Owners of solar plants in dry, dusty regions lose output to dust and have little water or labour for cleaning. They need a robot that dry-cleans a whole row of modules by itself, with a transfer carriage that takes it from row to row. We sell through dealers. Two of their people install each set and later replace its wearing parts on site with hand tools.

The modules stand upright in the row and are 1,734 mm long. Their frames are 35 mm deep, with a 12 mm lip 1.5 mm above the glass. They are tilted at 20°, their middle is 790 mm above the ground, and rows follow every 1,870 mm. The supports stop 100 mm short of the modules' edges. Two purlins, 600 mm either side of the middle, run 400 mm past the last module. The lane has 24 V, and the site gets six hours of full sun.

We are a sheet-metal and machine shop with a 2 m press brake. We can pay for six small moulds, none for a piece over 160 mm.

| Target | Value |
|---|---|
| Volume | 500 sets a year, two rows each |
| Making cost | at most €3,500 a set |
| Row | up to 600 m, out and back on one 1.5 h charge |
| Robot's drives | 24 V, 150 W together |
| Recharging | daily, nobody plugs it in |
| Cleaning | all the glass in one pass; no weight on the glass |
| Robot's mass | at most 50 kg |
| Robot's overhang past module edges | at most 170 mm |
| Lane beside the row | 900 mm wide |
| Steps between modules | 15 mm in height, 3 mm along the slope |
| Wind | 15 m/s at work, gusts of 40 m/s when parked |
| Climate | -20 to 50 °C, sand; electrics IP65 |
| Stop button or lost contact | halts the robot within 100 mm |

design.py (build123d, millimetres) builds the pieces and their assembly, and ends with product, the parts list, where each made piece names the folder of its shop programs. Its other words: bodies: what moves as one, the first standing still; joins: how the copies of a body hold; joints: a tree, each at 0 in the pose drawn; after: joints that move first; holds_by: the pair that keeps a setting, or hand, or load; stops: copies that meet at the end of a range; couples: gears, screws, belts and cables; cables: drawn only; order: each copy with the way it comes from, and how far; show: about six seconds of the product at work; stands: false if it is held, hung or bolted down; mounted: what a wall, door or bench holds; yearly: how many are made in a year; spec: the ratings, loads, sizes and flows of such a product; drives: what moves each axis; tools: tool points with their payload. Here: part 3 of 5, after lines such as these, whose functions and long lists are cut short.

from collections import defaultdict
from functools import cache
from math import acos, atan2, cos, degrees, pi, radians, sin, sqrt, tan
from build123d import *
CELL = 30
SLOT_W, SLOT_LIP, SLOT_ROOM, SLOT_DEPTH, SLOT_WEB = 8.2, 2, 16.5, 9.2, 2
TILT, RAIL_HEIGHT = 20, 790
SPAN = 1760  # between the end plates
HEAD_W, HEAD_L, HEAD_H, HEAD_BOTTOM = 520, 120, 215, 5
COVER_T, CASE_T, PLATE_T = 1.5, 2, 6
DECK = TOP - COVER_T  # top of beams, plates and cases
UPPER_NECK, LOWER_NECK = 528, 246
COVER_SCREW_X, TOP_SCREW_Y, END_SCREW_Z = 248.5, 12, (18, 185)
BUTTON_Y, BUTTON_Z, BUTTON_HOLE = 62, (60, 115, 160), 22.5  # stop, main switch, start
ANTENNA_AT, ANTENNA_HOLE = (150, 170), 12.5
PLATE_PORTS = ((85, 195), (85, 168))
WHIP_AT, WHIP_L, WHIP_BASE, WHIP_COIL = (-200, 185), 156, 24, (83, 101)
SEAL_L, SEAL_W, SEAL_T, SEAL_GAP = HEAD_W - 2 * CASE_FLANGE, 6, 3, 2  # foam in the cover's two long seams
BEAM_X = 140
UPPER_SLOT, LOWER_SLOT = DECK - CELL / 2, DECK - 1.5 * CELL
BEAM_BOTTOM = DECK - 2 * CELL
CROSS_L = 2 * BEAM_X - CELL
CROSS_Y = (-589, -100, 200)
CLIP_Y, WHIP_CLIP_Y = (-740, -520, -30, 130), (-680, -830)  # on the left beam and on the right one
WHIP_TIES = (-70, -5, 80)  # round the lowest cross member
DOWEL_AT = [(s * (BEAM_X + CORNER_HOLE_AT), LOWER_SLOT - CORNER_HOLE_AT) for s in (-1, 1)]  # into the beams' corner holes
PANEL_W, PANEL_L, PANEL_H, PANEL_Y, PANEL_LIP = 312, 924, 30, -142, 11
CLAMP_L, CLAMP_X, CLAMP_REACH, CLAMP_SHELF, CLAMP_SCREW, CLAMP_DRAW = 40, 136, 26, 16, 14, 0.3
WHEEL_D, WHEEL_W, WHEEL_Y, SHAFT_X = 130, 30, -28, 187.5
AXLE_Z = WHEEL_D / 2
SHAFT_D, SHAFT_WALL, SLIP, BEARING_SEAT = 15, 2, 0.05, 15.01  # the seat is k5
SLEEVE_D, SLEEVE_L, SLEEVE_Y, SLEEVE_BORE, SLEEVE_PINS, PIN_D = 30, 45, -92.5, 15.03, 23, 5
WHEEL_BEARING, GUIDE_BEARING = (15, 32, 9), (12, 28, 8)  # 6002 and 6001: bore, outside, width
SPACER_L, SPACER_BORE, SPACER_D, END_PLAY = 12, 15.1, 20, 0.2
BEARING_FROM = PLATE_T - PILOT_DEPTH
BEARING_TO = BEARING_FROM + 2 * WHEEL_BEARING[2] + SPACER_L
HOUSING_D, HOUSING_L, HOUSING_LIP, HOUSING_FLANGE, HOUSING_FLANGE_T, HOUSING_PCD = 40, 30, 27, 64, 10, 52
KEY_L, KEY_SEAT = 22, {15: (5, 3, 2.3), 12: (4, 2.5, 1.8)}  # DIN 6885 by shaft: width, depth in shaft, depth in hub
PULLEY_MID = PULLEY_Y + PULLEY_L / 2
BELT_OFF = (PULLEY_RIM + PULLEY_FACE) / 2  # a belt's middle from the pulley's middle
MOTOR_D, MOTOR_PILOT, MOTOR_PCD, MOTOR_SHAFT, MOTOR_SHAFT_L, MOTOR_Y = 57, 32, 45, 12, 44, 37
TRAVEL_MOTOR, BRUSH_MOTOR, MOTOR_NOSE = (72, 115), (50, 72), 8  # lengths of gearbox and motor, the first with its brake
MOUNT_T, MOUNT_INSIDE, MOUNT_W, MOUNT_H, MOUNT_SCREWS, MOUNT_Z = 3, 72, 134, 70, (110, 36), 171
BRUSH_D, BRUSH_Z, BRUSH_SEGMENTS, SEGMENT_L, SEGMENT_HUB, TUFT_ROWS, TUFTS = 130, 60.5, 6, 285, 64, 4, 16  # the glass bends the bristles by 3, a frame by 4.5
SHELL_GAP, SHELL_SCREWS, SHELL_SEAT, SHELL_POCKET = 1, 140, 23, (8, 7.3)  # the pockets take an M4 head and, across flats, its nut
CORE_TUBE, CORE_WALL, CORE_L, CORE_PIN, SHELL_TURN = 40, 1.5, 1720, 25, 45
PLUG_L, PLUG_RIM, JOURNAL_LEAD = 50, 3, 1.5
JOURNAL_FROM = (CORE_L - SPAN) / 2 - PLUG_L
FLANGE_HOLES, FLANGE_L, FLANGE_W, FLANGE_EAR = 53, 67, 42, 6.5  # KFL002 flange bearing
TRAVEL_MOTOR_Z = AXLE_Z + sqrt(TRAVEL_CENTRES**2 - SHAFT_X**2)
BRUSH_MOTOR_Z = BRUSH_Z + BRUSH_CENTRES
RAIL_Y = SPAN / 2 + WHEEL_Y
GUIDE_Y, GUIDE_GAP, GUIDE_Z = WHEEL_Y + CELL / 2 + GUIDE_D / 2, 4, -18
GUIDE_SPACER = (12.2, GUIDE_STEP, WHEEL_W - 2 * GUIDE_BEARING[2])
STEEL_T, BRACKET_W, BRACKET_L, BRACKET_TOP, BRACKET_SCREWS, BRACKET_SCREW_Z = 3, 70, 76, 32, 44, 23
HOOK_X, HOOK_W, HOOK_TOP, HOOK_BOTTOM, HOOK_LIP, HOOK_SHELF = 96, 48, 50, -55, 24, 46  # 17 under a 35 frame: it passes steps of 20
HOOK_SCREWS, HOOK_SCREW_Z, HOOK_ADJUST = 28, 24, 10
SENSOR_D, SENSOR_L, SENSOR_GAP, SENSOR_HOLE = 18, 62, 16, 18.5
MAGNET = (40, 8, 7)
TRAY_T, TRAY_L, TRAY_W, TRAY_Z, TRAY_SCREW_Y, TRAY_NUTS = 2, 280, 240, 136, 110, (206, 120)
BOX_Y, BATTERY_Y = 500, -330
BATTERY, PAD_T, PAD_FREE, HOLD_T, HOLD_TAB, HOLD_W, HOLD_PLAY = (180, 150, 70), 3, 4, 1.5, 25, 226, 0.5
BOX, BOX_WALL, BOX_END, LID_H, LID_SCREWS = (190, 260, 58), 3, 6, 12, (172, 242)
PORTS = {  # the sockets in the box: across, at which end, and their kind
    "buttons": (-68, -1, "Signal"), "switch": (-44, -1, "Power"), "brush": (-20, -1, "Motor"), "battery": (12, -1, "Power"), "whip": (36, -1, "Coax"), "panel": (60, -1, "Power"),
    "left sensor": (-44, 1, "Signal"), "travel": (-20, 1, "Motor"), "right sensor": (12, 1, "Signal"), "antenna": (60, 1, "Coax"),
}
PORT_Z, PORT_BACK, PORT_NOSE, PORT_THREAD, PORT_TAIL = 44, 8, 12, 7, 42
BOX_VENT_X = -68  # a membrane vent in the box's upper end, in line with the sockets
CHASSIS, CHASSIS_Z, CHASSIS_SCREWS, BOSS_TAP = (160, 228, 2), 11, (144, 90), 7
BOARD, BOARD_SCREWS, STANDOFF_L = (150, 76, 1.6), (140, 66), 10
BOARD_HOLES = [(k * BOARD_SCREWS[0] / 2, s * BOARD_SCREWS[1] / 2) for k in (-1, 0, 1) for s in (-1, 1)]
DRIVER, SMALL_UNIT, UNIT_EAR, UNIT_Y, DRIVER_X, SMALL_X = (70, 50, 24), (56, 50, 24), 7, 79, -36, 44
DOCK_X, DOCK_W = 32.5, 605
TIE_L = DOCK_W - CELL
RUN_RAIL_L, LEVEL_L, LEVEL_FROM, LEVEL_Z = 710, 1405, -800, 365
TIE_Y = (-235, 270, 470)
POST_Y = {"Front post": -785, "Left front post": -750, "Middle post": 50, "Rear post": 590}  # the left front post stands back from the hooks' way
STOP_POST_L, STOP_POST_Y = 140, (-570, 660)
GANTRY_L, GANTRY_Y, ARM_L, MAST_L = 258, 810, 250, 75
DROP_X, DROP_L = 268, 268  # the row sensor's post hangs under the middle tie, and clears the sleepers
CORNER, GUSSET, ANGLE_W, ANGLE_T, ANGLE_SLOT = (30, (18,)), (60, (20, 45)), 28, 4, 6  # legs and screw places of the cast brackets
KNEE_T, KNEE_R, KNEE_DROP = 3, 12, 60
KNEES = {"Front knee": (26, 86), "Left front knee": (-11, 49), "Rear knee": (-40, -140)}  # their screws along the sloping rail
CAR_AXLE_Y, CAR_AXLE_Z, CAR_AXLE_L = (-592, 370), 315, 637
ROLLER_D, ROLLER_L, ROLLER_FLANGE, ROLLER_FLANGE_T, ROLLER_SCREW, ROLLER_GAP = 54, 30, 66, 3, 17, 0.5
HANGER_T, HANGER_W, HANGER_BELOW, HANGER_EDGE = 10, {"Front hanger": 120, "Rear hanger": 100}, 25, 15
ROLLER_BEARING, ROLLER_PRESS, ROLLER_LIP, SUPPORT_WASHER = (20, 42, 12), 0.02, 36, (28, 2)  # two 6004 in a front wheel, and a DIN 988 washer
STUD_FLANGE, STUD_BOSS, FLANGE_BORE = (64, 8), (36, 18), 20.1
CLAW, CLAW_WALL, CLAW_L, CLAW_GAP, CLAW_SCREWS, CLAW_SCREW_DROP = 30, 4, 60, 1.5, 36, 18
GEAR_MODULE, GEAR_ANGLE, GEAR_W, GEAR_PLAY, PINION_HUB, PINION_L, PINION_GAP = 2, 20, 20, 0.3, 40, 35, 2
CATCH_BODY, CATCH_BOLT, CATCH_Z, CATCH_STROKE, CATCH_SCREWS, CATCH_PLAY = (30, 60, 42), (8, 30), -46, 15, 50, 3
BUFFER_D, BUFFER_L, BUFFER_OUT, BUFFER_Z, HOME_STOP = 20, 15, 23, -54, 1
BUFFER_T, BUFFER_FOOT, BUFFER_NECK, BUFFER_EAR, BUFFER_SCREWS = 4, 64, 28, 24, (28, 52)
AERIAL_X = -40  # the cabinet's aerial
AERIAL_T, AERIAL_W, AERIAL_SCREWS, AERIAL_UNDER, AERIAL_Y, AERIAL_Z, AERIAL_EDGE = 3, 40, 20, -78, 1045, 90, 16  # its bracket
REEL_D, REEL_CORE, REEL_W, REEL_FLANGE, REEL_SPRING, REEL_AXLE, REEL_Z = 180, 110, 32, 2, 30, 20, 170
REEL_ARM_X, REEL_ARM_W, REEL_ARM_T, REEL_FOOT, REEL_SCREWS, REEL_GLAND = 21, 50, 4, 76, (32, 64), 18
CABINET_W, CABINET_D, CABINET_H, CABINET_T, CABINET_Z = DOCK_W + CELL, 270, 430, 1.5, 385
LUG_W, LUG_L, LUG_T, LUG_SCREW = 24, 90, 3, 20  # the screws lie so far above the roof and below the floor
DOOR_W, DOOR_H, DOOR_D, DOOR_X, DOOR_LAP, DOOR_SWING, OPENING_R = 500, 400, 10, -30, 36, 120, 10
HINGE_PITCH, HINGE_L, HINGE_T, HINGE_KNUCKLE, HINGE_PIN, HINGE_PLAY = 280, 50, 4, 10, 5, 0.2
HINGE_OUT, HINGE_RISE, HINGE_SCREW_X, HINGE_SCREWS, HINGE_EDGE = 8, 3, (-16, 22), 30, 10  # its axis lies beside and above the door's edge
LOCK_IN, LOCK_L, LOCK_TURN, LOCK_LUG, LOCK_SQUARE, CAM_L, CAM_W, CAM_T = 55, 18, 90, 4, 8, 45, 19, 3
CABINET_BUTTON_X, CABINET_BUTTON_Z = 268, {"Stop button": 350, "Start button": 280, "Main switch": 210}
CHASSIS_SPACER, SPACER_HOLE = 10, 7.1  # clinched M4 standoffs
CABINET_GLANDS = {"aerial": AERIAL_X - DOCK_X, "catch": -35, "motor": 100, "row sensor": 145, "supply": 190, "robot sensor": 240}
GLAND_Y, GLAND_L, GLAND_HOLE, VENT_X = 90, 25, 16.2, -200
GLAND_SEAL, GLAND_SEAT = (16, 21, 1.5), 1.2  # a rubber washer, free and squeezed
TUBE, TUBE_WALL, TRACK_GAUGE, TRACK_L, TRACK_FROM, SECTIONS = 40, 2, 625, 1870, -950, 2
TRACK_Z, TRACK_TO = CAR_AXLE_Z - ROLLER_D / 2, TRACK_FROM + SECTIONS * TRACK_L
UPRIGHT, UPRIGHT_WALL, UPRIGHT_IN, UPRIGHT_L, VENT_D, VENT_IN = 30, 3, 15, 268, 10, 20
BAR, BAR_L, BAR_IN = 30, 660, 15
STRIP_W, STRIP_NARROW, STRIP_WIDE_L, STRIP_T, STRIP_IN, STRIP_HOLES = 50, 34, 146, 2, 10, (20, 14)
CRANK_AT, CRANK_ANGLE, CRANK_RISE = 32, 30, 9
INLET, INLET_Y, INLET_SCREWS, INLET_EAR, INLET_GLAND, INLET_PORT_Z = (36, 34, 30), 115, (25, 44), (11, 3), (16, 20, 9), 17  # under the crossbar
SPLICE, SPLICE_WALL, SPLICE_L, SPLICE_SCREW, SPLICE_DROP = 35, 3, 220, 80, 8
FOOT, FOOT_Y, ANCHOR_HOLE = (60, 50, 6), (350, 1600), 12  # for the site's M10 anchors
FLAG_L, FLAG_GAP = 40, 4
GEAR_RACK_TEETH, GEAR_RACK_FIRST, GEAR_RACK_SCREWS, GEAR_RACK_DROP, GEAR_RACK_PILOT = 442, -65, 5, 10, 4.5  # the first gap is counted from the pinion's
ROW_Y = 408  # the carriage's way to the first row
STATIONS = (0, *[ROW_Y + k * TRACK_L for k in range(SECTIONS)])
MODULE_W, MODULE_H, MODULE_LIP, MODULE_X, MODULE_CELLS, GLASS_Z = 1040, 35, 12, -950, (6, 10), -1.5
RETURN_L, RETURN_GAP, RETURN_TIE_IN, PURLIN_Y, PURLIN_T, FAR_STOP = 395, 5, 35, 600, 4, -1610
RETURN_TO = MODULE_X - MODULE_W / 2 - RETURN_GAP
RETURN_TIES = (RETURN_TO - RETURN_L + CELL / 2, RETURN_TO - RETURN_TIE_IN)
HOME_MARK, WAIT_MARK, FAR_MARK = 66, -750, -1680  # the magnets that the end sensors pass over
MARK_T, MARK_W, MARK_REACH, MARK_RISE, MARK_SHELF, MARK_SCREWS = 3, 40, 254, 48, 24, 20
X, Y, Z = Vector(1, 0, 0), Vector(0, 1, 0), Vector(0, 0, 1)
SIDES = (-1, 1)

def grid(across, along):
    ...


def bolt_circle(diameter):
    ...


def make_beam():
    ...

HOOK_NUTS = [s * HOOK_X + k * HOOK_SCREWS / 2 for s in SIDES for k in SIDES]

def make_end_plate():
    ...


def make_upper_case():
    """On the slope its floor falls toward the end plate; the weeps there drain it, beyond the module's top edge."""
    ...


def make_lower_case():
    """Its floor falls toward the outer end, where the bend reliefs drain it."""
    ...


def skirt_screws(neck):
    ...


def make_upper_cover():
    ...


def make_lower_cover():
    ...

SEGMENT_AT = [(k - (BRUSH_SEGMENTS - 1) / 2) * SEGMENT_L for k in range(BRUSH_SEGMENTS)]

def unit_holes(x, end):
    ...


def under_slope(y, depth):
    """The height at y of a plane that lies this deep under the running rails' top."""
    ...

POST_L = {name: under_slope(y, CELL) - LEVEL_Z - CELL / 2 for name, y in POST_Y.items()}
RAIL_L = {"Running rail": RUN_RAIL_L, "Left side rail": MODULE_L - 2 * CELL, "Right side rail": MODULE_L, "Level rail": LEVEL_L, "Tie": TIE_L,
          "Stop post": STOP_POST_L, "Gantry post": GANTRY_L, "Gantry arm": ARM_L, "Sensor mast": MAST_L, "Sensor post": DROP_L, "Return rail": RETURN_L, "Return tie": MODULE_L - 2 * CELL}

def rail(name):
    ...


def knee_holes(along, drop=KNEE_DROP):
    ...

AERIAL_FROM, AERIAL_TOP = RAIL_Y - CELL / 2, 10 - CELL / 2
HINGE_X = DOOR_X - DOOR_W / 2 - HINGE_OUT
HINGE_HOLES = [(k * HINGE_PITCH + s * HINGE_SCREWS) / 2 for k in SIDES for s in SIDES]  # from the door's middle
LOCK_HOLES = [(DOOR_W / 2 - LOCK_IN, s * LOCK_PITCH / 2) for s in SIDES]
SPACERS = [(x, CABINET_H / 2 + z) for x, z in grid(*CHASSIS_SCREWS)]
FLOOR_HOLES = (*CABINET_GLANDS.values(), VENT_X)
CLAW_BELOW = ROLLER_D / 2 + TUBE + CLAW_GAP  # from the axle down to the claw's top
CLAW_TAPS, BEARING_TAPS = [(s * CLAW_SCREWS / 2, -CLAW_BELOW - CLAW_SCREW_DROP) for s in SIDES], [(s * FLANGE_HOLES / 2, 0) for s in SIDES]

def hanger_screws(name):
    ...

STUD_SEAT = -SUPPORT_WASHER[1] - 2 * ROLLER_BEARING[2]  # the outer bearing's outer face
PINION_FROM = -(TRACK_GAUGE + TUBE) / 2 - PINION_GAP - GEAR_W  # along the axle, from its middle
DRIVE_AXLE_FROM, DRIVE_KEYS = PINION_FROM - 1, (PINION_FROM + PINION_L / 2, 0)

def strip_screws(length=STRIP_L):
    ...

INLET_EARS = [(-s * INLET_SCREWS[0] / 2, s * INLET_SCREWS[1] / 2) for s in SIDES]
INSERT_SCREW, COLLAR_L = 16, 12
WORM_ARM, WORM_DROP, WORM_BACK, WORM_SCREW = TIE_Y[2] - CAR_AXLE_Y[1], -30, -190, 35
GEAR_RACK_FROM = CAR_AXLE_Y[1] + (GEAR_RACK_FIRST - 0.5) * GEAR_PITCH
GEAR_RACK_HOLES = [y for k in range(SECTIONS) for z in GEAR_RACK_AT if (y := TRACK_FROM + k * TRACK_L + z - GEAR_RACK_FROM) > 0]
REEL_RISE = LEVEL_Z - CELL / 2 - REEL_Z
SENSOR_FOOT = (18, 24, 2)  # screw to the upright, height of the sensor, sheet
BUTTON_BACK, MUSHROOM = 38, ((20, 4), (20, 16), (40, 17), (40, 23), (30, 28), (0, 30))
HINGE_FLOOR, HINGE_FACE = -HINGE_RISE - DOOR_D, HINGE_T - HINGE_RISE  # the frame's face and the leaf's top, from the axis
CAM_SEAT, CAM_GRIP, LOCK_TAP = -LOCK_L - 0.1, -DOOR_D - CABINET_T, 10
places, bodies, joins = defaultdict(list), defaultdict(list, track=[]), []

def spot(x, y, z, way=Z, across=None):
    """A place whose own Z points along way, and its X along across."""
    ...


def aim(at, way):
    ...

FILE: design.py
def fit(piece, at, body):
    places[piece].append(at)
    bodies[body].append(f"{piece}-{len(places[piece])}")
    return bodies[body][-1]


def join(first, others, how):
    joins.extend([first, other, how] for other in others)


class Stage:
    """A sub-assembly. Each copy comes in from way, which is given in the copy's own axes."""

    def __init__(self, name, body):
        self.name, self.body, self.steps = name, body, []

    def put(self, piece, *spots, way=Z, travel=30, body=None):
        names = [fit(piece, at, body or self.body) for at in spots]
        ways = [aim(at, way) for at in spots]
        for direction in (w for k, w in enumerate(ways) if w not in ways[:k]):
            self.steps.append({"put": [n for n, w in zip(names, ways) if w == direction], "from": direction, "travel": travel})
        return names

    def unit(self, at, *parts, way=Z, travel=30):
        """The (piece, body) parts of one bought unit, in one step."""
        names = [fit(piece, at, body) for piece, body in parts]
        self.steps.append({"put": names, "from": aim(at, way), "travel": travel})
        return names

    def take(self, stage, at, way=Z, travel=60):
        self.steps += [{"group": stage.name, "steps": stage.steps}, {"put": ["@" + stage.name], "from": aim(at, way), "travel": travel}]
        return stage

    def round_corners(self, frame, *moves):
        """The last step's way has corners: its moves, in this frame, from the place outward."""
        self.steps[-1] = {"put": self.steps[-1]["put"], "path": [[round(v * move.length, 3) for v in aim(frame, move)] for move in moves]}

    def bolt(self, profile, screw, grip, *seats, travel=30):
        """Screws into slot nuts; a seat lies on the profile's face, its X along the slot."""
        profile.nuts(screw.split()[-1].split("x")[0], *seats)
        return self.put(screw, *[seat * Pos(0, 0, grip) for seat in seats], travel=travel)

    def brace(self, at, flat, upright, piece="Corner bracket"):
        holes = (GUSSET if piece == "Gusset" else CORNER)[1]
        self.put(piece, at, way=X + Z)
        self.bolt(flat, "Cap screw M6x12", ANGLE_T, *[at * Pos(h, 0, 0) for h in holes])
        self.bolt(upright, "Cap screw M6x12", ANGLE_T, *[at * spot(0, 0, h, X, Z) for h in holes])

    def lock(self, at, z, d, length, body, shaft=SHAFT_D):
        """A set screw that bears on the shaft."""
        self.put(f"Set screw M{d}x{length}", at * spot(0, -shaft / 2 - length, z, -Y), body=body)

    def buffer(self, rail, at, side):
        """at lies under the rail, its X away from the hook that is stopped; side is the bracket's outer ear."""
        self.put("Buffer bracket", at, way=-Z)
        self.bolt(rail, "Cap screw M6x12", BUFFER_T, *[at * spot(x, 0, 0, -Z) for x in BUFFER_SCREWS])
        seat = at * spot(0, side * BUFFER_OUT, BUFFER_Z + CELL, -X)
        self.unit(seat, ("Buffer stud", self.body), ("Buffer", self.body))
        self.put("Lock nut M6", seat * spot(0, 0, -BUFFER_T, -Z), travel=15)

    def tie(self, copy, at, piece="Cable tie"):
        self.steps.append({"put": [fit(piece, at, self.body)], "in_place": "tied"})
        join(copy, self.steps[-1]["put"], "tie")

    def mark(self, rail, at):
        """A magnet, bonded to the floor of a rail's top slot"""
        join(rail.copy, self.put("Magnet", at * Pos(0, 0, -SLOT_DEPTH)), "glue")

    def sensor(self, piece, at, z, sheet):
        """An M18 sensor, locked between two nuts in a sheet that begins at its own z."""
        probe = Stage(f"{piece.lower()} {len(places[piece]) + 1}", self.body)
        probe.put(piece, at)
        probe.put("Sensor nut", at * Pos(0, 0, z + sheet))
        self.take(probe, at, travel=SENSOR_L)
        self.put("Sensor nut", at * spot(0, 0, z, -Z), travel=z + 4)


class Profile(Stage):
    """A length of slotted profile; its slot nuts are slid in from the end before it is fitted."""

    def __init__(self, piece, at, body, length):
        super().__init__(f"{piece.lower()} {len(places[piece]) + 1}", body)
        self.copy, = self.put(piece, at)
        self.steps.append({"put": [], "from": aim(at, -Z), "travel": round(length) + 20})

    def nuts(self, size, *seats):
        self.steps[1]["put"] += [fit(f"Slot nut {size}", seat, self.body) for seat in seats]


WORLD = Location()
SLOPE = Location((0, 0, RAIL_HEIGHT), (TILT, 0, 0))
UPPER, LOWER = SLOPE * Pos(0, SPAN / 2, 0), SLOPE * Rot(0, 0, 180) * Pos(0, SPAN / 2, 0)
SHAFTS = {-1: "left wheels", 1: "right wheels"}
guides = {}


ROW = Pos(0, ROW_Y, 0)
TRACK_LINE = {s: DOCK_X + s * TRACK_GAUGE / 2 for s in SIDES}
TROUGH_Z = TUBE + CRANK_RISE + STRIP_T
INLET_AT = Pos(DOCK_X, TRACK_FROM + STRIP_IN + INLET_Y, TROUGH_Z)


def build_section(k):
    """One welded length of track, and the strip that is screwed to it once both are galvanised."""
    section, start, half = Stage(f"track section {k + 1}", "track"), TRACK_FROM + k * TRACK_L, TUBE / 2
    floor = section.put("Floor tube", *[spot(TRACK_LINE[s], start, half, Y) for s in SIDES], way=-Y)
    for s, y in zip(SIDES, (half, TRACK_L - half)):
        join(*section.put("Sleeper", spot(TRACK_LINE[s] - s * half, start + y, half, X * -s, Y * -s), way=Y, travel=60), floor, "weld")  # MIG throughout
    for s, below in zip(SIDES, floor):
        x = TRACK_LINE[s]
        join(below, section.put("Foot", *[spot(x - s * half, start + y, 0, Z, X * -s) for y in FOOT_Y], way=X), "weld")
        corners = [Pos(x + s * half, start + y, 0) * Rot(0, 0, turn) for y, turn in ((UPRIGHT_IN, 45 - 45 * s), (TRACK_L - UPRIGHT_IN, 225 + 45 * s))]
        uprights = section.put("Upright", *corners, travel=60)
        above, = section.put("Track tube", spot(x, start + TRACK_L * (s > 0), TRACK_Z - half, Y * -s, X * s), way=Y, travel=60)
        join(below, uprights, "weld")
        join(above, uprights, "weld")
    flags = [spot(TRACK_LINE[1] - half, y, ROW_SENSOR_Z - FLAG_GAP, -Y, -X) for station in STATIONS if start < (y := TIE_Y[1] + station) < start + TRACK_L]
    join(floor[1], section.put("Flag", *flags, way=X), "weld")
    strip = Pos(DOCK_X, start + STRIP_IN, TUBE)
    section.put("Cable strip", strip)
    section.put("Tapping screw 4.2x13", *[strip * Pos(x, y, STRIP_T) for x, y in strip_screws()])
    return section


def build_track():
    track = Stage("track", "track")
    track.take(build_section(0), WORLD)
    for k in range(1, SECTIONS):
        seam = TRACK_FROM + k * TRACK_L
        for s in SIDES:  # its screws draw a splice against the tubes' outer wall
            track.put("Splice", spot(TRACK_LINE[s] + s * ((TUBE - SPLICE) / 2 - TUBE_WALL), seam, TRACK_Z - TUBE / 2, Y * -s, X * s), way=Z * -s, travel=SPLICE_L)
        track.take(build_section(k), WORLD, Y, SPLICE_L)
        track.put("Cap screw M6x10", *[spot(TRACK_LINE[s] + s * TUBE / 2, seam + end * SPLICE_SCREW, TRACK_Z - TUBE / 2 - SPLICE_DROP, X * s) for s in SIDES for end in SIDES])
    rack = Pos(TRACK_LINE[-1] - TUBE / 2, GEAR_RACK_FROM, TRACK_Z)
    track.put("Gear rack", rack, way=-X)
    track.put("Tapping screw 5.5x32", *[rack * spot(-GEAR_W, y, -GEAR_RACK_DROP, -X) for y in GEAR_RACK_HOLES], travel=40)
    track.put("Supply inlet", INLET_AT)
    track.put("Tapping screw 4.2x13", *[INLET_AT * Pos(x, y, INLET_EAR[1]) for x, y in INLET_EARS], travel=50)
    ends = (TRACK_FROM + BAR_IN, TRACK_TO - BAR_IN)
    track.put("Crossbar", *[spot(DOCK_X - BAR_L / 2, y, TRACK_Z + BAR / 2, X) for y in ends], way=Y)
    for y, end in zip(ends, SIDES):  # sleeves keep the screws from crushing the tubes
        track.put("Tube sleeve", *[Pos(x, y, TRACK_Z - TUBE + TUBE_WALL) for x in TRACK_LINE.values()], way=Y * end)
        for s, x in TRACK_LINE.items():
            track.put("Bar sleeve", Pos(x, y, TRACK_Z + TUBE_WALL), way=X * s)
    track.put("Cap screw M6x80", *[Pos(x, y, TRACK_Z + BAR) for x in TRACK_LINE.values() for y in ends], travel=90)
    track.put("Lock nut M6", *[spot(x, y, TRACK_Z - TUBE, -Z) for x in TRACK_LINE.values() for y in ends])
    return track


GANTRY_TOP = GANTRY_L + CELL
DROP_BOTTOM = LEVEL_Z - CELL / 2 - DROP_L
MAST_X = DOCK_X + (DOCK_W + CELL) / 2 - ARM_L + CELL / 2
SENSOR_SEATS = (SLOPE * spot(MAST_X, GANTRY_Y + CELL / 2, GANTRY_TOP + MAST_L - 45, Y, Z), spot(DROP_X + CELL / 2, TIE_Y[1], DROP_BOTTOM + CELL / 2, X, -Z))
SENSOR_OUT = 25  # how far a sensor stands out of its bracket; both look down
DOCK_SENSORS = [SENSOR_SEATS[0] * spot(SENSOR_FOOT[0] - SENSOR_OUT, 0, SENSOR_FOOT[1], X), SENSOR_SEATS[1] * spot(SENSOR_FOOT[0] + SENSOR_FOOT[2] + SENSOR_OUT, 0, SENSOR_FOOT[1], -X)]
ROW_SENSOR_Z = DOCK_SENSORS[1].position.Z
CATCH_X = HOOK_X - HOOK_W / 2 - CATCH_PLAY - CATCH_BOLT[0] / 2  # behind the heel of the upper right hook
CATCH_AT = SLOPE * Pos(CATCH_X, RAIL_Y - CELL / 2, 0)
BUFFER_REACH = HOOK_X + HOOK_W / 2 + BUFFER_L  # from the robot's middle to the seat of the buffer that it touches
CABINET_AT = Pos(DOCK_X, POST_Y["Rear post"] + CELL / 2 + LUG_T, CABINET_Z)
CHASSIS_AT = CABINET_AT * spot(0, CHASSIS_SPACER - CHASSIS_Z, CABINET_H / 2, Y, -X)  # in this frame its mounting plate lies as that of the robot's box
DOOR_AT = CABINET_AT * spot(DOOR_X, CABINET_D + DOOR_D, CABINET_H / 2, Y)
DOOR_HINGES = [CABINET_AT * Pos(HINGE_X, CABINET_D - HINGE_FLOOR, (CABINET_H + s * HINGE_PITCH) / 2) for s in SIDES]
LOCKS = {name: DOOR_AT * Pos(x, y, 0) for name, (x, y) in zip(("lock", "lower lock"), LOCK_HOLES)}
CABINET_BUTTONS = {name: CABINET_AT * spot(CABINET_BUTTON_X, CABINET_D, z, Y, Z) for name, z in CABINET_BUTTON_Z.items()}
LUGS = {(s, up): CABINET_AT * spot(s * DOCK_W / 2, -LUG_T, CABINET_H / 2 + up * (CABINET_H / 2 + LUG_SCREW), Y, X * -up) for s in SIDES for up in SIDES}
RIGHT_LINE, SUPPLY_TIES, LEVEL_TIES, DROP_TIE = DOCK_X + DOCK_W / 2, (160, 185), (-284, 163, 428), 233
REEL_AT = Pos(DOCK_X, TIE_Y[0], REEL_Z)
AERIAL_AT = SLOPE * spot(AERIAL_X, AERIAL_Y, AERIAL_Z, Y)  # it lies up the slope, parallel to the robot's whip
LEAD_TIES = [SLOPE * spot(AERIAL_X, y, AERIAL_UNDER, Y) for y in (AERIAL_FROM + 30, AERIAL_Y - 40)] + [SLOPE * Pos(AERIAL_X, AERIAL_Y, 0)]
WORM_AT = Pos(DOCK_X, CAR_AXLE_Y[1], CAR_AXLE_Z)
HANGERS = {(name, s): spot(DOCK_X + s * TIE_L / 2, y, CAR_AXLE_Z, X * -s, Y * -s) for name, y in zip(HANGER_W, CAR_AXLE_Y) for s in SIDES}
FRONT_WHEELS = {-1: "left front wheel", 1: "right front wheel"}


def roller_on(hanger_at):
    return hanger_at * spot(0, 0, -ROLLER_GAP, -Z, -X)


def build_front_wheel(s):
    """A wheel on its stud, bolted to its hanger."""
    at, body = HANGERS["Front hanger", s], FRONT_WHEELS[s]
    unit, wheel = Stage(f"{body} on its hanger", "carriage"), Stage(body, body)
    rim, = wheel.put("Front wheel", roller_on(at))
    for k in range(2):
        _, outer = wheel.unit(at * Pos(0, 0, STUD_SEAT + k * ROLLER_BEARING[2]), ("Roller bearing inner", "carriage"), ("Roller bearing outer", body), travel=40)
        join(rim, [outer], "press")
    unit.put("Wheel stud", at)
    unit.take(wheel, at, travel=100)
    unit.put("Support washer", at * Pos(0, 0, -SUPPORT_WASHER[1]), travel=70)
    unit.put("Front hanger", at, travel=70)
    unit.put("Stud flange", at * Pos(0, 0, HANGER_T), travel=60)
    unit.put("Nut M20", at * Pos(0, 0, HANGER_T + STUD_BOSS[1]), travel=40)
    return unit


def build_rear_axle():
    """The axle with its worm gearmotor, hangers, bearings, wheels and pinion."""
    name = "rear axle"
    axle, axis = Stage(name, name), WORM_AT * spot(0, 0, 0, X, -Z)
    axle.put("Drive axle", axis)
    axle.put("Key 5x22", axis * Pos(0, 0, DRIVE_KEYS[1]), way=X)
    axle.steps.append({"put": [fit("Carriage motor", WORM_AT, "carriage"), fit("Carriage motor output", axis, name)], "from": [1, 0, 0], "travel": CAR_AXLE_L})
    axle.lock(axis, WORM_SCREW, 5, 6, name)
    for s in SIDES:
        at = HANGERS["Rear hanger", s]
        plate, seat = Stage(f"rear hanger {len(places['Rear hanger']) + 1}", "carriage"), at * Pos(0, 0, HANGER_T)
        plate.put("Rear hanger", at)
        plate.unit(seat, ("Flange bearing housing", "carriage"), ("Flange bearing insert", name))
        plate.put("Cap screw M6x16", *[seat * Pos(x, y, FLANGE_EAR) for x, y in BEARING_TAPS])
        axle.take(plate, seat, -Z, 110)
        axle.lock(seat, INSERT_SCREW, 4, 4, name)
        axle.put("Rear wheel", roller_on(at), travel=80)  # the wheels only roll
        axle.lock(roller_on(at), ROLLER_SCREW, 6, 16, name)
    axle.put("Key 5x22", axis * Pos(0, 0, DRIVE_KEYS[0]), way=X)
    axle.put("Pinion", axis * Pos(0, 0, PINION_FROM), way=-Z, travel=50)
    axle.lock(axis, PINION_FROM + (GEAR_W + PINION_L) / 2, 5, 10, name)
    return axle


UNIT_Z, BOARD_Z = CHASSIS_Z + CHASSIS[2], CHASSIS_Z + STANDOFF_L


def build_chassis(at, body, units):
    """The mounting plate with a controller, and with these units at their places across and at either end."""
    plate = Stage(f"{body}'s mounting plate", body)
    screws = [hole for _, x, end in units for hole in unit_holes(x, end)]
    sheet, = plate.put("Mounting plate", at * Pos(0, 0, CHASSIS_Z))
    join(sheet, plate.put("Standoff", *[at * Pos(x, y, CHASSIS_Z) for x, y in BOARD_HOLES], way=-Z), "press")
    join(sheet, plate.put("Clinch nut M3", *[at * spot(x, y, CHASSIS_Z, -Z) for x, y in screws]), "press")
    for piece, x, end in units:
        plate.put(piece, at * Pos(x, end * UNIT_Y, UNIT_Z))
    plate.put("Cap screw M3x6", *[at * Pos(x, y, UNIT_Z + 2) for x, y in screws])
    plate.put("Controller", at * Pos(0, 0, BOARD_Z))
    plate.put("Cap screw M3x6", *[at * Pos(x, y, BOARD_Z + BOARD[2]) for x, y in BOARD_HOLES])
    return plate


def build_door():
    door = Stage("door", "door")
    pan, = door.put("Cabinet door", DOOR_AT)
    join(pan, door.put("Clinch nut M5", *[DOOR_AT * spot(HINGE_X - DOOR_X + HINGE_SCREW_X[1], y, -CABINET_T, -Z) for y in HINGE_HOLES]), "press")
    join(pan, door.put("Door gasket", DOOR_AT * Pos(0, 0, -CABINET_T), way=-Z), "glue")  # self-adhesive
    for lock, at in LOCKS.items():
        door.unit(at, ("Lock housing", "door"), ("Lock insert", lock))
        door.put("Button nut", at * spot(0, 0, -CABINET_T, -Z))
        door.put("Lock cam", at, way=-Z, body=lock)
        door.put("Cap screw M5x8", at * spot(0, 0, CAM_SEAT - CAM_T, -Z), body=lock)
    return door


def build_cabinet():
    """The shell is welded and coated first; what lies inside goes in through the door's opening."""
    cabinet, frame, t = Stage("cabinet", "carriage"), Stage("cabinet front", "carriage"), CABINET_T
    back, = cabinet.put("Cabinet back", CABINET_AT)
    join(back, cabinet.put("Chassis standoff", *[CABINET_AT * spot(x, 0, z, Y) for x, z in SPACERS], way=-Z), "press")
    sheet, = frame.put("Cabinet front", CABINET_AT)
    join(sheet, frame.put("Clinch nut M5", *[CABINET_AT * spot(HINGE_X + HINGE_SCREW_X[0], CABINET_D - t, CABINET_H / 2 + z, -Y) for z in HINGE_HOLES], travel=CABINET_D), "press")
    cabinet.take(frame, CABINET_AT, Y, CABINET_D + 10)
    join(back, [sheet, *cabinet.put("Cabinet lug", *LUGS.values(), way=-Z)], "weld")  # TIG
    cabinet.put("Gland seal", *[CABINET_AT * spot(x, GLAND_Y, 0, -Z) for x in CABINET_GLANDS.values()])
    cabinet.put("Gland", *[CABINET_AT * spot(x, GLAND_Y, -GLAND_SEAT, -Z) for x in CABINET_GLANDS.values()])
    cabinet.put("Vent plug", CABINET_AT * spot(VENT_X, GLAND_Y, 0, -Z))
    for x in FLOOR_HOLES:
        cabinet.put("Gland nut", CABINET_AT * Pos(x, GLAND_Y, t))
        cabinet.round_corners(CABINET_AT, Z * CABINET_H / 2, X * (DOOR_X - x), Y * CABINET_D)
    for name, at in CABINET_BUTTONS.items():
        cabinet.put(name, at, travel=50)
        cabinet.put("Button nut", at * spot(0, 0, -t, -Z))
        cabinet.round_corners(CABINET_AT, Y * -(BUTTON_BACK + 2), X * (DOOR_X - CABINET_BUTTON_X), Y * 100)
    cabinet.take(build_chassis(CHASSIS_AT, "carriage", (("Catch driver", DRIVER_X, 1), ("Carriage driver", DRIVER_X, -1), ("Radio", SMALL_X, 1))), CHASSIS_AT, travel=CABINET_D + 10)
    cabinet.put("Cap screw M4x8", *[CHASSIS_AT * Pos(x, y, UNIT_Z) for x, y in grid(*CHASSIS_SCREWS)], travel=CABINET_D + 10)
    cabinet.take(build_door(), CABINET_AT)
    cabinet.round_corners(CABINET_AT, X * -(CAM_L + DOOR_LAP - LOCK_IN + 2), Y * 60)
    for at in DOOR_HINGES:
        cabinet.unit(at, ("Hinge foot", "carriage"), ("Hinge leaf", "door"), way=Y)
        for x, y, body in zip(HINGE_SCREW_X, (HINGE_FLOOR + HINGE_T, HINGE_FACE), ("carriage", "door")):
            cabinet.put("Button screw M5x12", *[at * spot(x, y, s * HINGE_SCREWS / 2, Y) for s in SIDES], body=body)
    return cabinet


def build_carriage():
    car, half = Stage("carriage", "carriage"), CELL / 2
    line, inner = ({s: DOCK_X + s * w / 2 for s in SIDES} for w in (DOCK_W, TIE_L))

    def member(piece, at, frame=WORLD):
        return car.take(Profile(piece, frame * at, "carriage", {**RAIL_L, **POST_L}[piece]), frame)

    level = {s: member("Level rail", spot(line[s], LEVEL_FROM, LEVEL_Z, Y)) for s in SIDES}
    ties = []
    for y in TIE_Y:
        ties.append(tie := member("Tie", spot(inner[-1], y, LEVEL_Z, X)))
        for s in SIDES:
            car.brace(spot(inner[s], y + half, LEVEL_Z, Y, X * -s), tie, level[s])
    drop = car.take(Profile("Sensor post", Pos(DROP_X, TIE_Y[1], DROP_BOTTOM), "carriage", DROP_L), WORLD, -Z)
    car.brace(spot(DROP_X - half, TIE_Y[1], LEVEL_Z - half, -Z, -X), ties[1], drop)
    for s in SIDES:
        car.take(build_front_wheel(s), WORLD, -Z, 100)
    car.take(build_rear_axle(), WORLD, -Z, 100)
    for (name, s), at in HANGERS.items():
        car.bolt(level[s], "Cap screw M6x16", HANGER_T, *[at * Pos(x, y, 0) for x, y in hanger_screws(name)])
    car.bolt(ties[2], "Cap screw M6x12", ANGLE_T, spot(DOCK_X, TIE_Y[2], LEVEL_Z - half, -Z))
    car.steps.append({"put": [fit("Reel", REEL_AT, "carriage"), fit("Reel drum", REEL_AT * spot(0, 0, 0, X), "reel")], "from": [0, 0, -1], "travel": 30})
    car.bolt(ties[0], "Cap screw M6x12", REEL_ARM_T, *[REEL_AT * spot(REEL_ARM_X + x, 0, REEL_RISE, -Z) for x in REEL_SCREWS])

    sides = {}
    for s in SIDES:
        posts, knees = {}, {"Front post": "Front knee"} if s > 0 else {"Left front post": "Left front knee"}
        knees |= {"Middle post": "Rear knee", "Rear post": "Rear knee"}
        for piece in knees:
            y, side = POST_Y[piece], 1 if POST_Y[piece] < 0 else -1
            posts[piece] = member(piece, Pos(line[s], y, LEVEL_Z + half))
            car.brace(spot(line[s], y + side * half, LEVEL_Z + half, Z, Y * side), level[s], posts[piece])
        piece = "Right side rail" if s > 0 else "Left side rail"
        sides[s] = member(piece, spot(line[s], -RAIL_L[piece] / 2, -half, Y), SLOPE), posts["Rear post"]
        for piece, plate in knees.items():
            face, y, z = line[s] + s * half, POST_Y[piece], under_slope(POST_Y[piece], half)
            car.put(plate, spot(face + min(s, 0) * KNEE_T, y, z, X), way=Z * s)
            car.bolt(sides[s][0], "Cap screw M6x10", KNEE_T, *[spot(face, y + u, z + v, X * s, Vector(aim(SLOPE, Y))) for u, v in knee_holes(KNEES[plate])[:2]])
            car.bolt(posts[piece], "Cap screw M6x10", KNEE_T, spot(face, y, z - KNEE_DROP, X * s, Z))
    tie = member("Tie", spot(inner[-1], 0, -half, X), SLOPE)
    for s in SIDES:
        car.brace(SLOPE * spot(inner[s], -s * half, -half, Y * -s, X * -s), tie, sides[s][0], "Gusset")
    for end in SIDES:
        running = member("Running rail", spot(inner[1] - RUN_RAIL_L, end * RAIL_Y, -half, X), SLOPE)
        y = end * (RAIL_Y - half)  # the lower gussets have their web on top, the upper ones below
        car.brace(SLOPE * spot(inner[-1], y, -half, Y * -end, X), running, sides[-1][0], "Gusset")
        car.brace(SLOPE * spot(inner[1], y, -half, -X, Y * -end), sides[1][0], running, "Gusset")
        car.buffer(running, SLOPE * Pos(HOME_STOP + BUFFER_REACH, end * RAIL_Y, -CELL), end)
    car.mark(running, SLOPE * Pos(HOME_MARK, RAIL_Y, 0))
    bracket, = car.put("Aerial bracket", SLOPE * Pos(AERIAL_X, 0, 0), way=-Z, travel=200)
    car.bolt(running, "Cap screw M6x10", AERIAL_T, *[SLOPE * spot(AERIAL_X + s * AERIAL_SCREWS / 2, AERIAL_FROM, -half, -Y) for s in SIDES])
    car.put("Aerial", AERIAL_AT)
    car.put("Antenna nut", AERIAL_AT * spot(0, 0, -AERIAL_T, -Z))
    for at in LEAD_TIES:
        car.tie(bracket, at, "Lead tie")
    catch = Stage("catch", "carriage")
    catch.unit(CATCH_AT, ("Catch", "carriage"), ("Catch bolt", "catch"))
    catch.round_corners(SLOPE, Z * -90, Y * 350)
    catch.bolt(running, "Cap screw M6x10", 3, *[CATCH_AT * spot(s * CATCH_SCREWS / 2, 0, -half, -Y) for s in SIDES])
    catch.round_corners(SLOPE, Y * -20, Z * -90, X * 100, Y * 350)

    right, standing = sides[1][0], {}
    for piece, y, braced in (("Gantry post", GANTRY_Y, (-1,)), ("Stop post", STOP_POST_Y[1], (-1,)), ("Stop post", STOP_POST_Y[0], SIDES)):
        standing[y] = member(piece, Pos(line[1], y, 0), SLOPE)
        for side in braced:
            car.brace(SLOPE * spot(line[1], y + side * half, 0, Z, Y * side), right, standing[y])
        if piece == "Gantry post":
            arm = member("Gantry arm", spot(MAST_X - half, y, GANTRY_L + half, X), SLOPE)
            car.brace(SLOPE * spot(inner[1], y, GANTRY_L, -Z, -X), arm, standing[y])
    foot = SLOPE * Pos(MAST_X, GANTRY_Y, GANTRY_TOP)
    mast = car.take(Profile("Sensor mast", foot, "carriage", MAST_L), SLOPE, -X)
    mast.put("Button screw M8x20", foot * spot(0, 0, -SLOT_LIP, -Z))  # its head slides under the lips of the arm's slot, and is tightened through the arm
    for piece, profile, seat, at in zip(("Dock sensor", "Row sensor"), (mast, drop), SENSOR_SEATS, DOCK_SENSORS):
        car.put("Sensor bracket", seat)
        car.bolt(profile, "Cap screw M6x10", SENSOR_FOOT[2], seat, travel=80)
        car.sensor(piece, at, SENSOR_OUT, SENSOR_FOOT[2])
    for profile, at in ((arm, SLOPE * spot(242, GANTRY_Y, GANTRY_TOP - half, X, Z)), (standing[STOP_POST_Y[1]], SLOPE * Pos(RIGHT_LINE, STOP_POST_Y[1], 100)), (sides[1][1], Pos(RIGHT_LINE, POST_Y["Rear post"], 695)),
                        (drop, Pos(DROP_X, TIE_Y[1], DROP_TIE)), *[(level[1], spot(RIGHT_LINE, y, LEVEL_Z, Y)) for y in LEVEL_TIES],
                        *[(ties[0], spot(x, TIE_Y[0], LEVEL_Z, X, -Z)) for x in SUPPLY_TIES]):
        car.tie(profile.copy, at)
    car.take(build_cabinet(), WORLD, Y)
    for s in SIDES:  # the upper lugs are screwed to the rear posts, the lower ones into the level rails' ends
        car.bolt(sides[s][1], "Button screw M8x10", LUG_T, LUGS[s, 1] * Rot(0, 0, 90))
        car.put("Button screw M8x20", LUGS[s, -1] * Pos(0, 0, LUG_T))
    return car, catch


def build_claws():
    claws = Stage("claws", "carriage")
    for plate in HANGERS.values():
        at = plate * spot(0, -CLAW_BELOW, 0, -X, -Z)
        claws.put("Claw", at, way=X, travel=60)
        claws.put("Cap screw M6x14", *[at * spot(CLAW_WALL, CLAW_SCREW_DROP, k * CLAW_SCREWS / 2, X) for k in SIDES])
    return claws


def build_return():
    """Each row gets one: the robot runs onto it, so that the brush clears the last module, and turns back there"""
    frame, slope, half = Stage("return frame", "track"), ROW * SLOPE, CELL / 2
    fixing = Stage("return frame's screws", "track")
    ties = [frame.take(Profile("Return tie", slope * spot(x, half - RAIL_Y, -half, Y), "track", RAIL_L["Return tie"]), slope) for x in RETURN_TIES]
    for end in SIDES:
        running = frame.take(Profile("Return rail", slope * spot(RETURN_TO - RETURN_L, end * RAIL_Y, -half, X), "track", RETURN_L), slope)
        for s, x, tie in zip(SIDES, RETURN_TIES, ties):
            frame.brace(slope * spot(x - s * half, end * (RAIL_Y - half), -half, Y * -end, X * -s), running, tie)
            fixing.bolt(tie, "Cap screw M6x12", PURLIN_T, slope * spot(x, end * PURLIN_Y, -CELL, -Z, Y))
        frame.buffer(running, slope * spot(FAR_STOP - BUFFER_REACH, end * RAIL_Y, -CELL, Z, -X), -end)
    frame.mark(running, slope * Pos(FAR_MARK, RAIL_Y, 0))
    return frame, fixing


def build_mark():
    """Each row gets one: the homing robot waits over it until the carriage stands at the row"""
    mark, arm = Stage("near mark", "track"), Stage("mark bracket", "track")
    at = ROW * SLOPE * Pos(WAIT_MARK, PURLIN_Y, -MODULE_H - CELL)
    join(*arm.put("Mark bracket", at), arm.put("Magnet", at * Pos(0, MARK_REACH - MAGNET[1] / 2, MARK_RISE)), "glue")
    mark.take(arm, at, -Z, 120)
    mark.put("Cap screw M6x40", *[at * spot(s * MARK_SCREWS / 2, 0, -MARK_T, -Z) for s in SIDES], travel=80)
    mark.put("Lock nut M6", *[at * Pos(s * MARK_SCREWS / 2, 0, CELL) for s in SIDES])
    mark.round_corners(SLOPE, Z * 10, Y * -60, Z * -150)
    return mark


def build_wheel(hub_piece, tyre_piece, at, body):
    wheel = Stage(f"wheel {len(places['Wheel face']) + 1}", body)
    core, = wheel.put(hub_piece, at)
    tread, = wheel.put(tyre_piece, at, travel=40)
    join(tread, [core], "overmould")
    join(core, wheel.put("Wheel face", at), "glue")
    return wheel, core, tread


def plate_port(frame, k):
    return frame * spot(PLATE_PORTS[k][0], 0, PLATE_PORTS[k][1], -Y)

def box_port(name):
    x, end, _ = PORTS[name]
    return BOX_AT * spot(x, end * BOX[1] / 2, PORT_Z, Y * end)


HEAD_PORTS = {1: ("antenna",), -1: ("buttons", "switch")}  # the leads that pass each end plate
MOTOR_PORT = LOWER * spot(0, MOTOR_Y - sum(BRUSH_MOTOR) - MOTOR_NOSE + PORT_NOSE, BRUSH_MOTOR_Z, -Y)
WHIP_BASE_AT = LOWER * spot(WHIP_AT[0], 0, WHIP_AT[1], -Y)


def build_head(name, frame, end):
    """end: 1 for the upper head, which drives the wheels, -1 for the lower, which drives the brush."""
    head, floor = Stage(f"{name.lower()} head", "robot"), HEAD_BOTTOM + CASE_T

    def outward(x, y, z):
        return frame * spot(x, y, z, Y)

    def inward(x, y, z):
        return frame * spot(x, y, z, -Y)

    plate, = head.put("End plate", frame, way=Y)
    join(plate, head.put("Clinch nut M6", *[inward(x, 0, MOUNT_Z + z) for x, z in grid(*MOUNT_SCREWS)], *[outward(x, PLATE_T, HOOK_SCREW_Z) for x in HOOK_NUTS]), "press")
    join(plate, head.put("Dowel", *[inward(x, PLATE_T, z) for x, z in DOWEL_AT]), "press")
    walls = Stage(f"{name.lower()} case", "robot")
    shell, = walls.put(f"{name} case", frame)
    join(shell, walls.put("Clinch nut M5", *[frame * spot(s * COVER_SCREW_X, TOP_SCREW_Y, DECK - CASE_T, -Z) for s in SIDES]), "press")
    join(shell, walls.put("Clinch nut M5", *[inward(s * COVER_SCREW_X, HEAD_L - COVER_T - CASE_T, z) for s in SIDES for z in END_SCREW_Z], travel=HEAD_L + 10), "press")
    head.take(walls, frame, Y)
    join(plate, [shell], "weld")  # TIG, all along the seam; the weeps stay open

    for s in SIDES:
        x, y, guide = s * SHAFT_X, GUIDE_Y + GUIDE_GAP * (end < 0), f"{name.lower()} {SHAFTS[s * end].split()[0]} guide"
        head.put("Guide bracket", frame * Pos(x, PLATE_T, floor), way=Y + Z)
        head.put("Button screw M6x16", *[inward(x + k * BRACKET_SCREWS / 2, 0, BRACKET_SCREW_Z) for k in SIDES])
        head.put("Lock nut M6", *[outward(x + k * BRACKET_SCREWS / 2, PLATE_T + STEEL_T, BRACKET_SCREW_Z) for k in SIDES])
        pin, at = frame * spot(x, y, HEAD_BOTTOM, -Z), frame * spot(x, y, GUIDE_Z, -Z)
        head.put("Guide pin", pin)
        head.put("Washer M8", frame * Pos(x, y, floor + STEEL_T))
        head.put("Hex bolt M8x16", frame * Pos(x, y, floor + STEEL_T + 1.6))  # a spanner reaches it under the pulley
        wheel, core, tread = build_wheel("Guide hub", "Guide tyre", at, guide)
        for k in SIDES:
            if k > 0:
                wheel.put("Guide spacer", at * Pos(0, 0, -GUIDE_SPACER[2] / 2), body="robot")
            _, outer = wheel.unit(at * spot(0, 0, k * (WHEEL_W / 2 - GUIDE_BEARING[2]), Z * k), ("Guide bearing inner", "robot"), ("Guide bearing outer", guide))
            join(core, [outer], "press")
        head.take(wheel, at)
        head.put("Guide clip", at * Pos(0, 0, WHEEL_W / 2 + END_PLAY), way=-X)
        guides[guide] = at, tread, end

        head.put("Hook", frame * Pos(s * HOOK_X, 0, 0), way=-Y)
        seats = [inward(s * HOOK_X + k * HOOK_SCREWS / 2, -STEEL_T, HOOK_SCREW_Z) for k in SIDES]
        head.put("Washer M6", *seats)
        head.put("Cap screw M6x16", *[seat * Pos(0, 0, 1.6) for seat in seats])
        if end > 0:
            head.sensor("End sensor", frame * Pos(s * HOOK_X, WHEEL_Y, SENSOR_GAP), HOOK_TOP - STEEL_T - SENSOR_GAP, STEEL_T)

    for s in SIDES:
        axis, shaft = outward(s * SHAFT_X, 0, AXLE_Z), SHAFTS[s * end]
        stub, keyed = Stage(f"{head.name} {shaft} stub", shaft), axis * Rot(0, 0, 90 + 90 * s)
        axle, = stub.put("Stub axle", keyed)
        for z in (BEARING_FROM, BEARING_TO - WHEEL_BEARING[2]):  # each is pressed on by its inner ring, and the housing slides over both
            if z > BEARING_FROM:
                stub.put("Bearing spacer", axis * Pos(0, 0, z - SPACER_L), travel=90)
            inner, _ = stub.unit(axis * Pos(0, 0, z), ("Wheel bearing inner", shaft), ("Wheel bearing outer", "robot"), travel=90)
            join(axle, [inner], "press")
        stub.put("Bearing housing", axis * Pos(0, 0, PLATE_T), travel=90, body="robot")
        head.take(stub, axis, travel=220)
        head.put("Button screw M6x16", *[axis * spot(x, y, 0, -Z) for x, y in bolt_circle(HOUSING_PCD)])
        join(axle, head.put("V-ring", axis, way=-Z, travel=100, body=shaft), "press")
        head.put("Key 5x22", keyed * Pos(0, 0, WHEEL_Y), way=X, travel=15, body=shaft)
        at = keyed * spot(0, 0, WHEEL_Y, -Z)
        head.take(build_wheel("Running hub", "Tyre", at, shaft)[0], at, travel=90)
        head.put("Set collar", at * Pos(0, 0, WHEEL_W / 2), travel=60, body=shaft)
        head.lock(at, (WHEEL_W + COLLAR_L) / 2, 6, 5, shaft, SHAFT_D - SLIP)
        head.put("Set collar", axis * Pos(0, 0, BEARING_TO), travel=60, body=shaft)
        head.lock(axis, BEARING_TO + COLLAR_L / 2, 6, 5, shaft, SHAFT_D - SLIP)

    seat = outward(0, PLATE_T, BRUSH_Z)
    head.unit(seat, ("Flange bearing housing", "robot"), ("Flange bearing insert", "brush"))
    head.put("Cup square bolt", *[inward(s * FLANGE_HOLES / 2, 0, BRUSH_Z) for s in SIDES])  # the slots hold their necks, so the nuts alone set the brush
    head.put("Lock nut M6", *[seat * Pos(s * FLANGE_HOLES / 2, 0, FLANGE_EAR) for s in SIDES])

    piece, z = ("Travel motor", TRAVEL_MOTOR_Z) if end > 0 else ("Brush motor", BRUSH_MOTOR_Z)
    drive, face = Stage(piece.lower(), "robot"), outward(0, MOTOR_Y, z)
    drive.put("Motor bracket", outward(0, PLATE_T, z))
    drive.unit(face, (piece, "robot"), (f"{piece} output", piece.lower()), way=-Z, travel=80)
    drive.put("Button screw M5x12", *[face * Pos(x, y, MOUNT_T) for x, y in bolt_circle(MOTOR_PCD)])
    join(plate, head.put("Dust pad", inward(0, 0, z)), "glue")  # self-adhesive
    head.take(drive, face, travel=200)
    head.put("Washer M6", *[outward(x, PLATE_T + MOUNT_T, MOUNT_Z + z) for x, z in grid(*MOUNT_SCREWS)])
    head.put("Cap screw M6x16", *[outward(x, PLATE_T + MOUNT_T + 1.6, MOUNT_Z + z) for x, z in grid(*MOUNT_SCREWS)])
    for k, lead in enumerate(HEAD_PORTS[end]):
        head.put(f"{PORTS[lead][2]} socket", plate_port(frame, k))
    if end > 0:
        head.put("Blanking plug", plate_port(frame, 1))
    else:
        join(plate, head.put("Whip antenna", WHIP_BASE_AT), "glue")  # self-adhesive
        for device, z in zip(("Stop button", "Main switch", "Start button"), BUTTON_Z):
            head.put(device, frame * spot(HEAD_W / 2, BUTTON_Y, z, X), travel=50)
            head.put("Button nut", frame * spot(HEAD_W / 2 - CASE_T, BUTTON_Y, z, -X), travel=BUTTON_BACK + 2)
    return head


BOX_AT, BATTERY_AT = SLOPE * Pos(0, BOX_Y, TRAY_Z), SLOPE * Pos(0, BATTERY_Y, TRAY_Z)
PANEL_AT = SLOPE * Pos(0, PANEL_Y, DECK + PANEL_H)


def build_control_box():
    box = Stage("control box", "robot")
    box.put("Control box", BOX_AT)
    box.take(build_chassis(BOX_AT, "robot", (("Motor driver", DRIVER_X, 1), ("Motor driver", DRIVER_X, -1), ("Modem", SMALL_X, 1), ("Solar charger", SMALL_X, -1))), BOX_AT)
    box.put("Cap screw M4x8", *[BOX_AT * Pos(x, y, UNIT_Z) for x, y in grid(*CHASSIS_SCREWS)], travel=60)
    box.put("Vent plug", BOX_AT * spot(BOX_VENT_X, BOX[1] / 2, PORT_Z, Y))
    for name, (_, _, kind) in PORTS.items():  # the box is wired to its sockets before it is shut
        box.put(f"{kind} socket", box_port(name))
    box.put("Box lid", BOX_AT * Pos(0, 0, BOX[2]))
    box.put("Cap screw M4x16", *[BOX_AT * Pos(x, y, BOX[2] + LID_H - 4) for x, y in grid(*LID_SCREWS)])
    return box


def build_brush():
    brush, axis = Stage("brush", "brush"), SLOPE * spot(0, 0, BRUSH_Z, Y)
    core, = brush.put("Brush core", axis)
    axis *= Rot(0, 0, SHELL_TURN)
    for frame in (UPPER, LOWER):
        at = frame * spot(0, 0, BRUSH_Z, Y)
        plug, = brush.put("Brush plug", at * Pos(0, 0, JOURNAL_FROM + PLUG_L), travel=60)
        journal, = brush.put("Brush journal", at, travel=60)
        join(plug, [core, journal], "glue")  # epoxy
        join(journal, brush.put("Spring pin 5x40", at * spot(0, 0, JOURNAL_FROM + PLUG_L - CORE_PIN, X), travel=50), "press")
    shells = [axis * Pos(0, 0, z) * Rot(turn, 0, 0) for z in SEGMENT_AT for turn in (0, 180)]
    for at in shells:  # each goes on from the side, as it does when it is changed
        brush.put("Brush segment", at, way=Y)
    brush.put("Lock nut M4", *[at * spot(0, SHELL_SEAT, -SHELL_SCREWS / 2, Y) for at in shells], travel=50)
    brush.put("Cap screw M4x55", *[at * spot(0, SHELL_SEAT, SHELL_SCREWS / 2, Y) for at in shells], travel=100)
    return brush


def build_robot():
    robot, half = Stage("robot", "robot"), CELL / 2
    beams = {s: robot.take(Profile("Beam", SLOPE * spot(s * BEAM_X, SPAN / 2, DECK - CELL, -Y), "robot", SPAN), SLOPE) for s in SIDES}
    clips = {y: SLOPE * spot(s * (BEAM_X - half), y, LOWER_SLOT, X * -s, Y * -s) for s, ys in zip(SIDES, (CLIP_Y, WHIP_CLIP_Y)) for y in ys}
    for y in sorted([*CROSS_Y, *clips], reverse=True):  # all slide into the inner slots from the lower end
        way_in = round(SPAN / 2 + y) + CELL
        if y in clips:
            robot.put("Slot nut M5", clips[y], way=-X if y in CLIP_Y else X, travel=way_in)
            continue
        cross = Stage(f"cross member {CROSS_Y.index(y) + 1}", "robot")  # its screws' heads lie under the slots' lips, and are tightened through the beams
        member, = cross.put("Cross member", SLOPE * spot(-CROSS_L / 2, y, LOWER_SLOT, X))
        cross.put("Button screw M8x20", *[SLOPE * spot(s * (CROSS_L / 2 + SLOT_LIP), y, LOWER_SLOT, X * s) for s in SIDES])
        robot.take(cross, SLOPE, -Y, way_in)
    for x in WHIP_TIES:
        robot.tie(member, SLOPE * spot(x, CROSS_Y[0], LOWER_SLOT, X))
    robot.put("Cable clip", *clips.values())
    robot.put("Cap screw M5x10", *[at * Pos(0, 0, 2) for at in clips.values()])
    for at, name in ((BATTERY_AT, "battery tray"), (BOX_AT, "box tray")):
        tray = Stage(name, "robot")
        sheet, = tray.put("Tray", at)
        join(sheet, tray.put("Clinch nut M5", *[at * spot(x, y, -TRAY_T, -Z) for x, y in grid(*TRAY_NUTS)]), "press")
        if at is BOX_AT:
            tray.take(build_control_box(), at)
        else:
            tray.put("Battery", at)
            hood = Stage("battery clamp", "robot")
            join(*hood.put("Battery clamp", at), hood.put("Battery pad", at * spot(0, 0, BATTERY[2] + PAD_T, -Z), travel=90), "glue")  # self-adhesive
            tray.take(hood, at, travel=90)
        tray.put("Cap screw M5x8", *[at * Pos(x, y, BOX_WALL if at is BOX_AT else HOLD_T) for x, y in grid(*TRAY_NUTS)])
        robot.take(tray, at, -Z, 90)
        for s in SIDES:
            robot.bolt(beams[s], "Cap screw M6x10", TRAY_T, *[at * spot(s * BEAM_X, k * TRAY_SCREW_Y, BEAM_BOTTOM - TRAY_Z, -Z, Y) for k in SIDES])

    for name, frame, end in (("Upper", UPPER, 1), ("Lower", LOWER, -1)):  # two dowels locate each head
        if end < 0:
            robot.take(build_brush(), SLOPE, -Y, 100)  # it rests in a cradle until the lower head is on
        robot.take(build_head(name, frame, end), frame, Y, 200)
        robot.put("Cap screw M8x25", *[frame * spot(s * BEAM_X, PLATE_T, z, Y) for s in SIDES for z in (LOWER_SLOT, UPPER_SLOT)])
    for frame in (UPPER, LOWER):
        robot.lock(frame * spot(0, PLATE_T, BRUSH_Z, Y), INSERT_SCREW, 4, 4, "brush", SHAFT_D - SLIP)
    for s, body in SHAFTS.items():  # a long shaft is laid in from the side with its sleeves pushed back on it; they then slide out onto the stubs
        shaft, = robot.put("Long shaft", SLOPE * spot(s * SHAFT_X, 0, AXLE_Z, Y), way=X * s, travel=100, body=body)
        for piece, frame, end in (("Sleeve", UPPER, 1), ("Sliding sleeve", LOWER, -1)):
            at = frame * spot(s * end * SHAFT_X, SLEEVE_Y, AXLE_Z, Y)
            robot.steps.append({"put": [sleeve := fit(piece, at, body)], "along": shaft})
            inner, outer = robot.put("Spring pin 5x30", *[at * spot(0, 0, k * SLEEVE_PINS / 2, X) for k in SIDES], way=Z * s * end, travel=40, body=body)
            join(sleeve, [outer], "press")
            join(shaft, [inner], "press")

    for piece, frame, x, z, flip, shaft, body in (
        ("Travel pulley", UPPER, 0, TRAVEL_MOTOR_Z, 1, MOTOR_SHAFT, "travel motor"), ("Pulley", UPPER, -SHAFT_X, AXLE_Z, 1, SHAFT_D, SHAFTS[-1]), ("Pulley", UPPER, SHAFT_X, AXLE_Z, -1, SHAFT_D, SHAFTS[1]),
        ("Pulley", LOWER, 0, BRUSH_Z, 1, SHAFT_D, "brush"), ("Brush pulley", LOWER, 0, BRUSH_MOTOR_Z, 1, MOTOR_SHAFT, "brush motor"),
    ):
        at = frame * spot(x, PULLEY_MID, z, Y * flip, X * flip)
        robot.put(f"Key {KEY_SEAT[shaft][0]}x{KEY_L}", at, way=X, travel=15, body=body)
        robot.put(piece, at, way=Z * flip, travel=80, body=body)
        robot.lock(at, BELT_OFF, 5, 10, body, shaft - SLIP * (shaft == SHAFT_D))
    # With the motor at the bottom of its slots, each endless belt is laid on the motor's pulley and slid sideways onto the other, which has no flanges
    for piece, frame, x, z, top, row in (("Travel belt", UPPER, -SHAFT_X, AXLE_Z, TRAVEL_MOTOR_Z, -1), ("Travel belt", UPPER, SHAFT_X, AXLE_Z, TRAVEL_MOTOR_Z, 1), ("Brush belt", LOWER, 0, BRUSH_Z, BRUSH_MOTOR_Z, -1)):
        robot.steps.append({"put": [fit(piece, frame * spot(x, PULLEY_MID + row * BELT_OFF, z, Y, Vector(-x, 0, top - z)), "robot")], "in_place": "wound"})
    for lead, at in (*[(name, box_port(name)) for name in PORTS], *[(name, plate_port(frame, k)) for frame, end in ((UPPER, 1), (LOWER, -1)) for k, name in enumerate(HEAD_PORTS[end])], ("brush", MOTOR_PORT)):
        robot.put(f"{PORTS[lead][2]} plug", at, travel=12)

    for piece, frame, neck, end in (("Upper cover", UPPER, UPPER_NECK, 1), ("Lower cover", LOWER, LOWER_NECK, -1)):
        lid = Stage(piece.lower(), "robot")
        sheet, = lid.put(piece, frame)
        join(sheet, lid.put("Cover seal", frame * spot(0, SEAL_W / 2, DECK, -Z), frame * spot(0, HEAD_L - COVER_T, HEAD_BOTTOM + SEAL_W / 2, -Y)), "glue")
        if end > 0:
            lid.put("Antenna", frame * spot(ANTENNA_AT[0], HEAD_L, ANTENNA_AT[1], Y))
            lid.put("Antenna nut", frame * spot(ANTENNA_AT[0], HEAD_L - COVER_T, ANTENNA_AT[1], -Y))
        robot.take(lid, frame, travel=230)
        seats = [frame * Pos(s * COVER_SCREW_X, TOP_SCREW_Y, DECK) for s in SIDES] + [frame * spot(s * COVER_SCREW_X, HEAD_L - COVER_T, z, Y) for s in SIDES for z in END_SCREW_Z]
        for s in SIDES:
            skirt = [frame * spot(s * (BEAM_X + half), y, UPPER_SLOT, X * s) for y in skirt_screws(neck)]
            beams[s * end].nuts("M5", *skirt)
            seats += skirt
        robot.put("Washer M5", *[seat * Pos(0, 0, COVER_T) for seat in seats])
        robot.put("Cap screw M5x10", *[seat * Pos(0, 0, COVER_T + 1) for seat in seats])
    frame, cells, ribbon = robot.unit(PANEL_AT, ("Panel frame", "robot"), ("Panel cells", "robot"), ("Panel ribbons", "robot"))
    join(cells, [frame, ribbon], "glue")  # laminated, and bedded in silicone by the panel's maker
    for end in SIDES:
        for s in SIDES:
            join(frame, robot.put("Panel clamp", SLOPE * spot(s * CLAMP_X, PANEL_Y + end * PANEL_L / 2, DECK, Z, X * end), travel=50), "clamp")
            seat = SLOPE * spot(s * BEAM_X, PANEL_Y + end * (PANEL_L / 2 + CLAMP_SCREW), DECK, Z, Y)
            robot.put("Washer M6", seat * Pos(0, 0, CLAMP_SHELF))
            robot.bolt(beams[s], "Cap screw M6x25", CLAMP_SHELF + 1.6, seat)
    return robot


site = build_track()
carriage, catch = build_carriage()
site.take(carriage, WORLD, travel=100)
site.steps += build_claws().steps
site.take(build_robot(), WORLD, -X, 700)
site.steps += catch.steps
site.steps.append({"put": [fit("Rack", ROW, "track")] + [fit(f"Module {part}", ROW * SLOPE * Pos(MODULE_X, 0, 0), "track") for part in ("frame", "glass", "cells", "ribbons")], "from": [-1, 0, 0], "travel": 100})
return_frame, fixing = build_return()
site.take(return_frame, SLOPE, travel=100)
site.steps += fixing.steps + build_mark().steps


def copies(piece, shape):
    return [at * shape for at in places[piece]]


if __name__ == "__main__":
    assembly = Compound(children=[
        *copies("Upper cover", make_upper_cover()),  # Upper cover
        *copies("Lower cover", make_lower_cover()),  # Lower cover
        *copies("End plate", make_end_plate()),  # End plate
        *copies("Upper case", make_upper_case()),  # Upper case
        *copies("Lower case", make_lower_case()),  # Lower case
        *copies("Beam", make_beam()),  # Beam
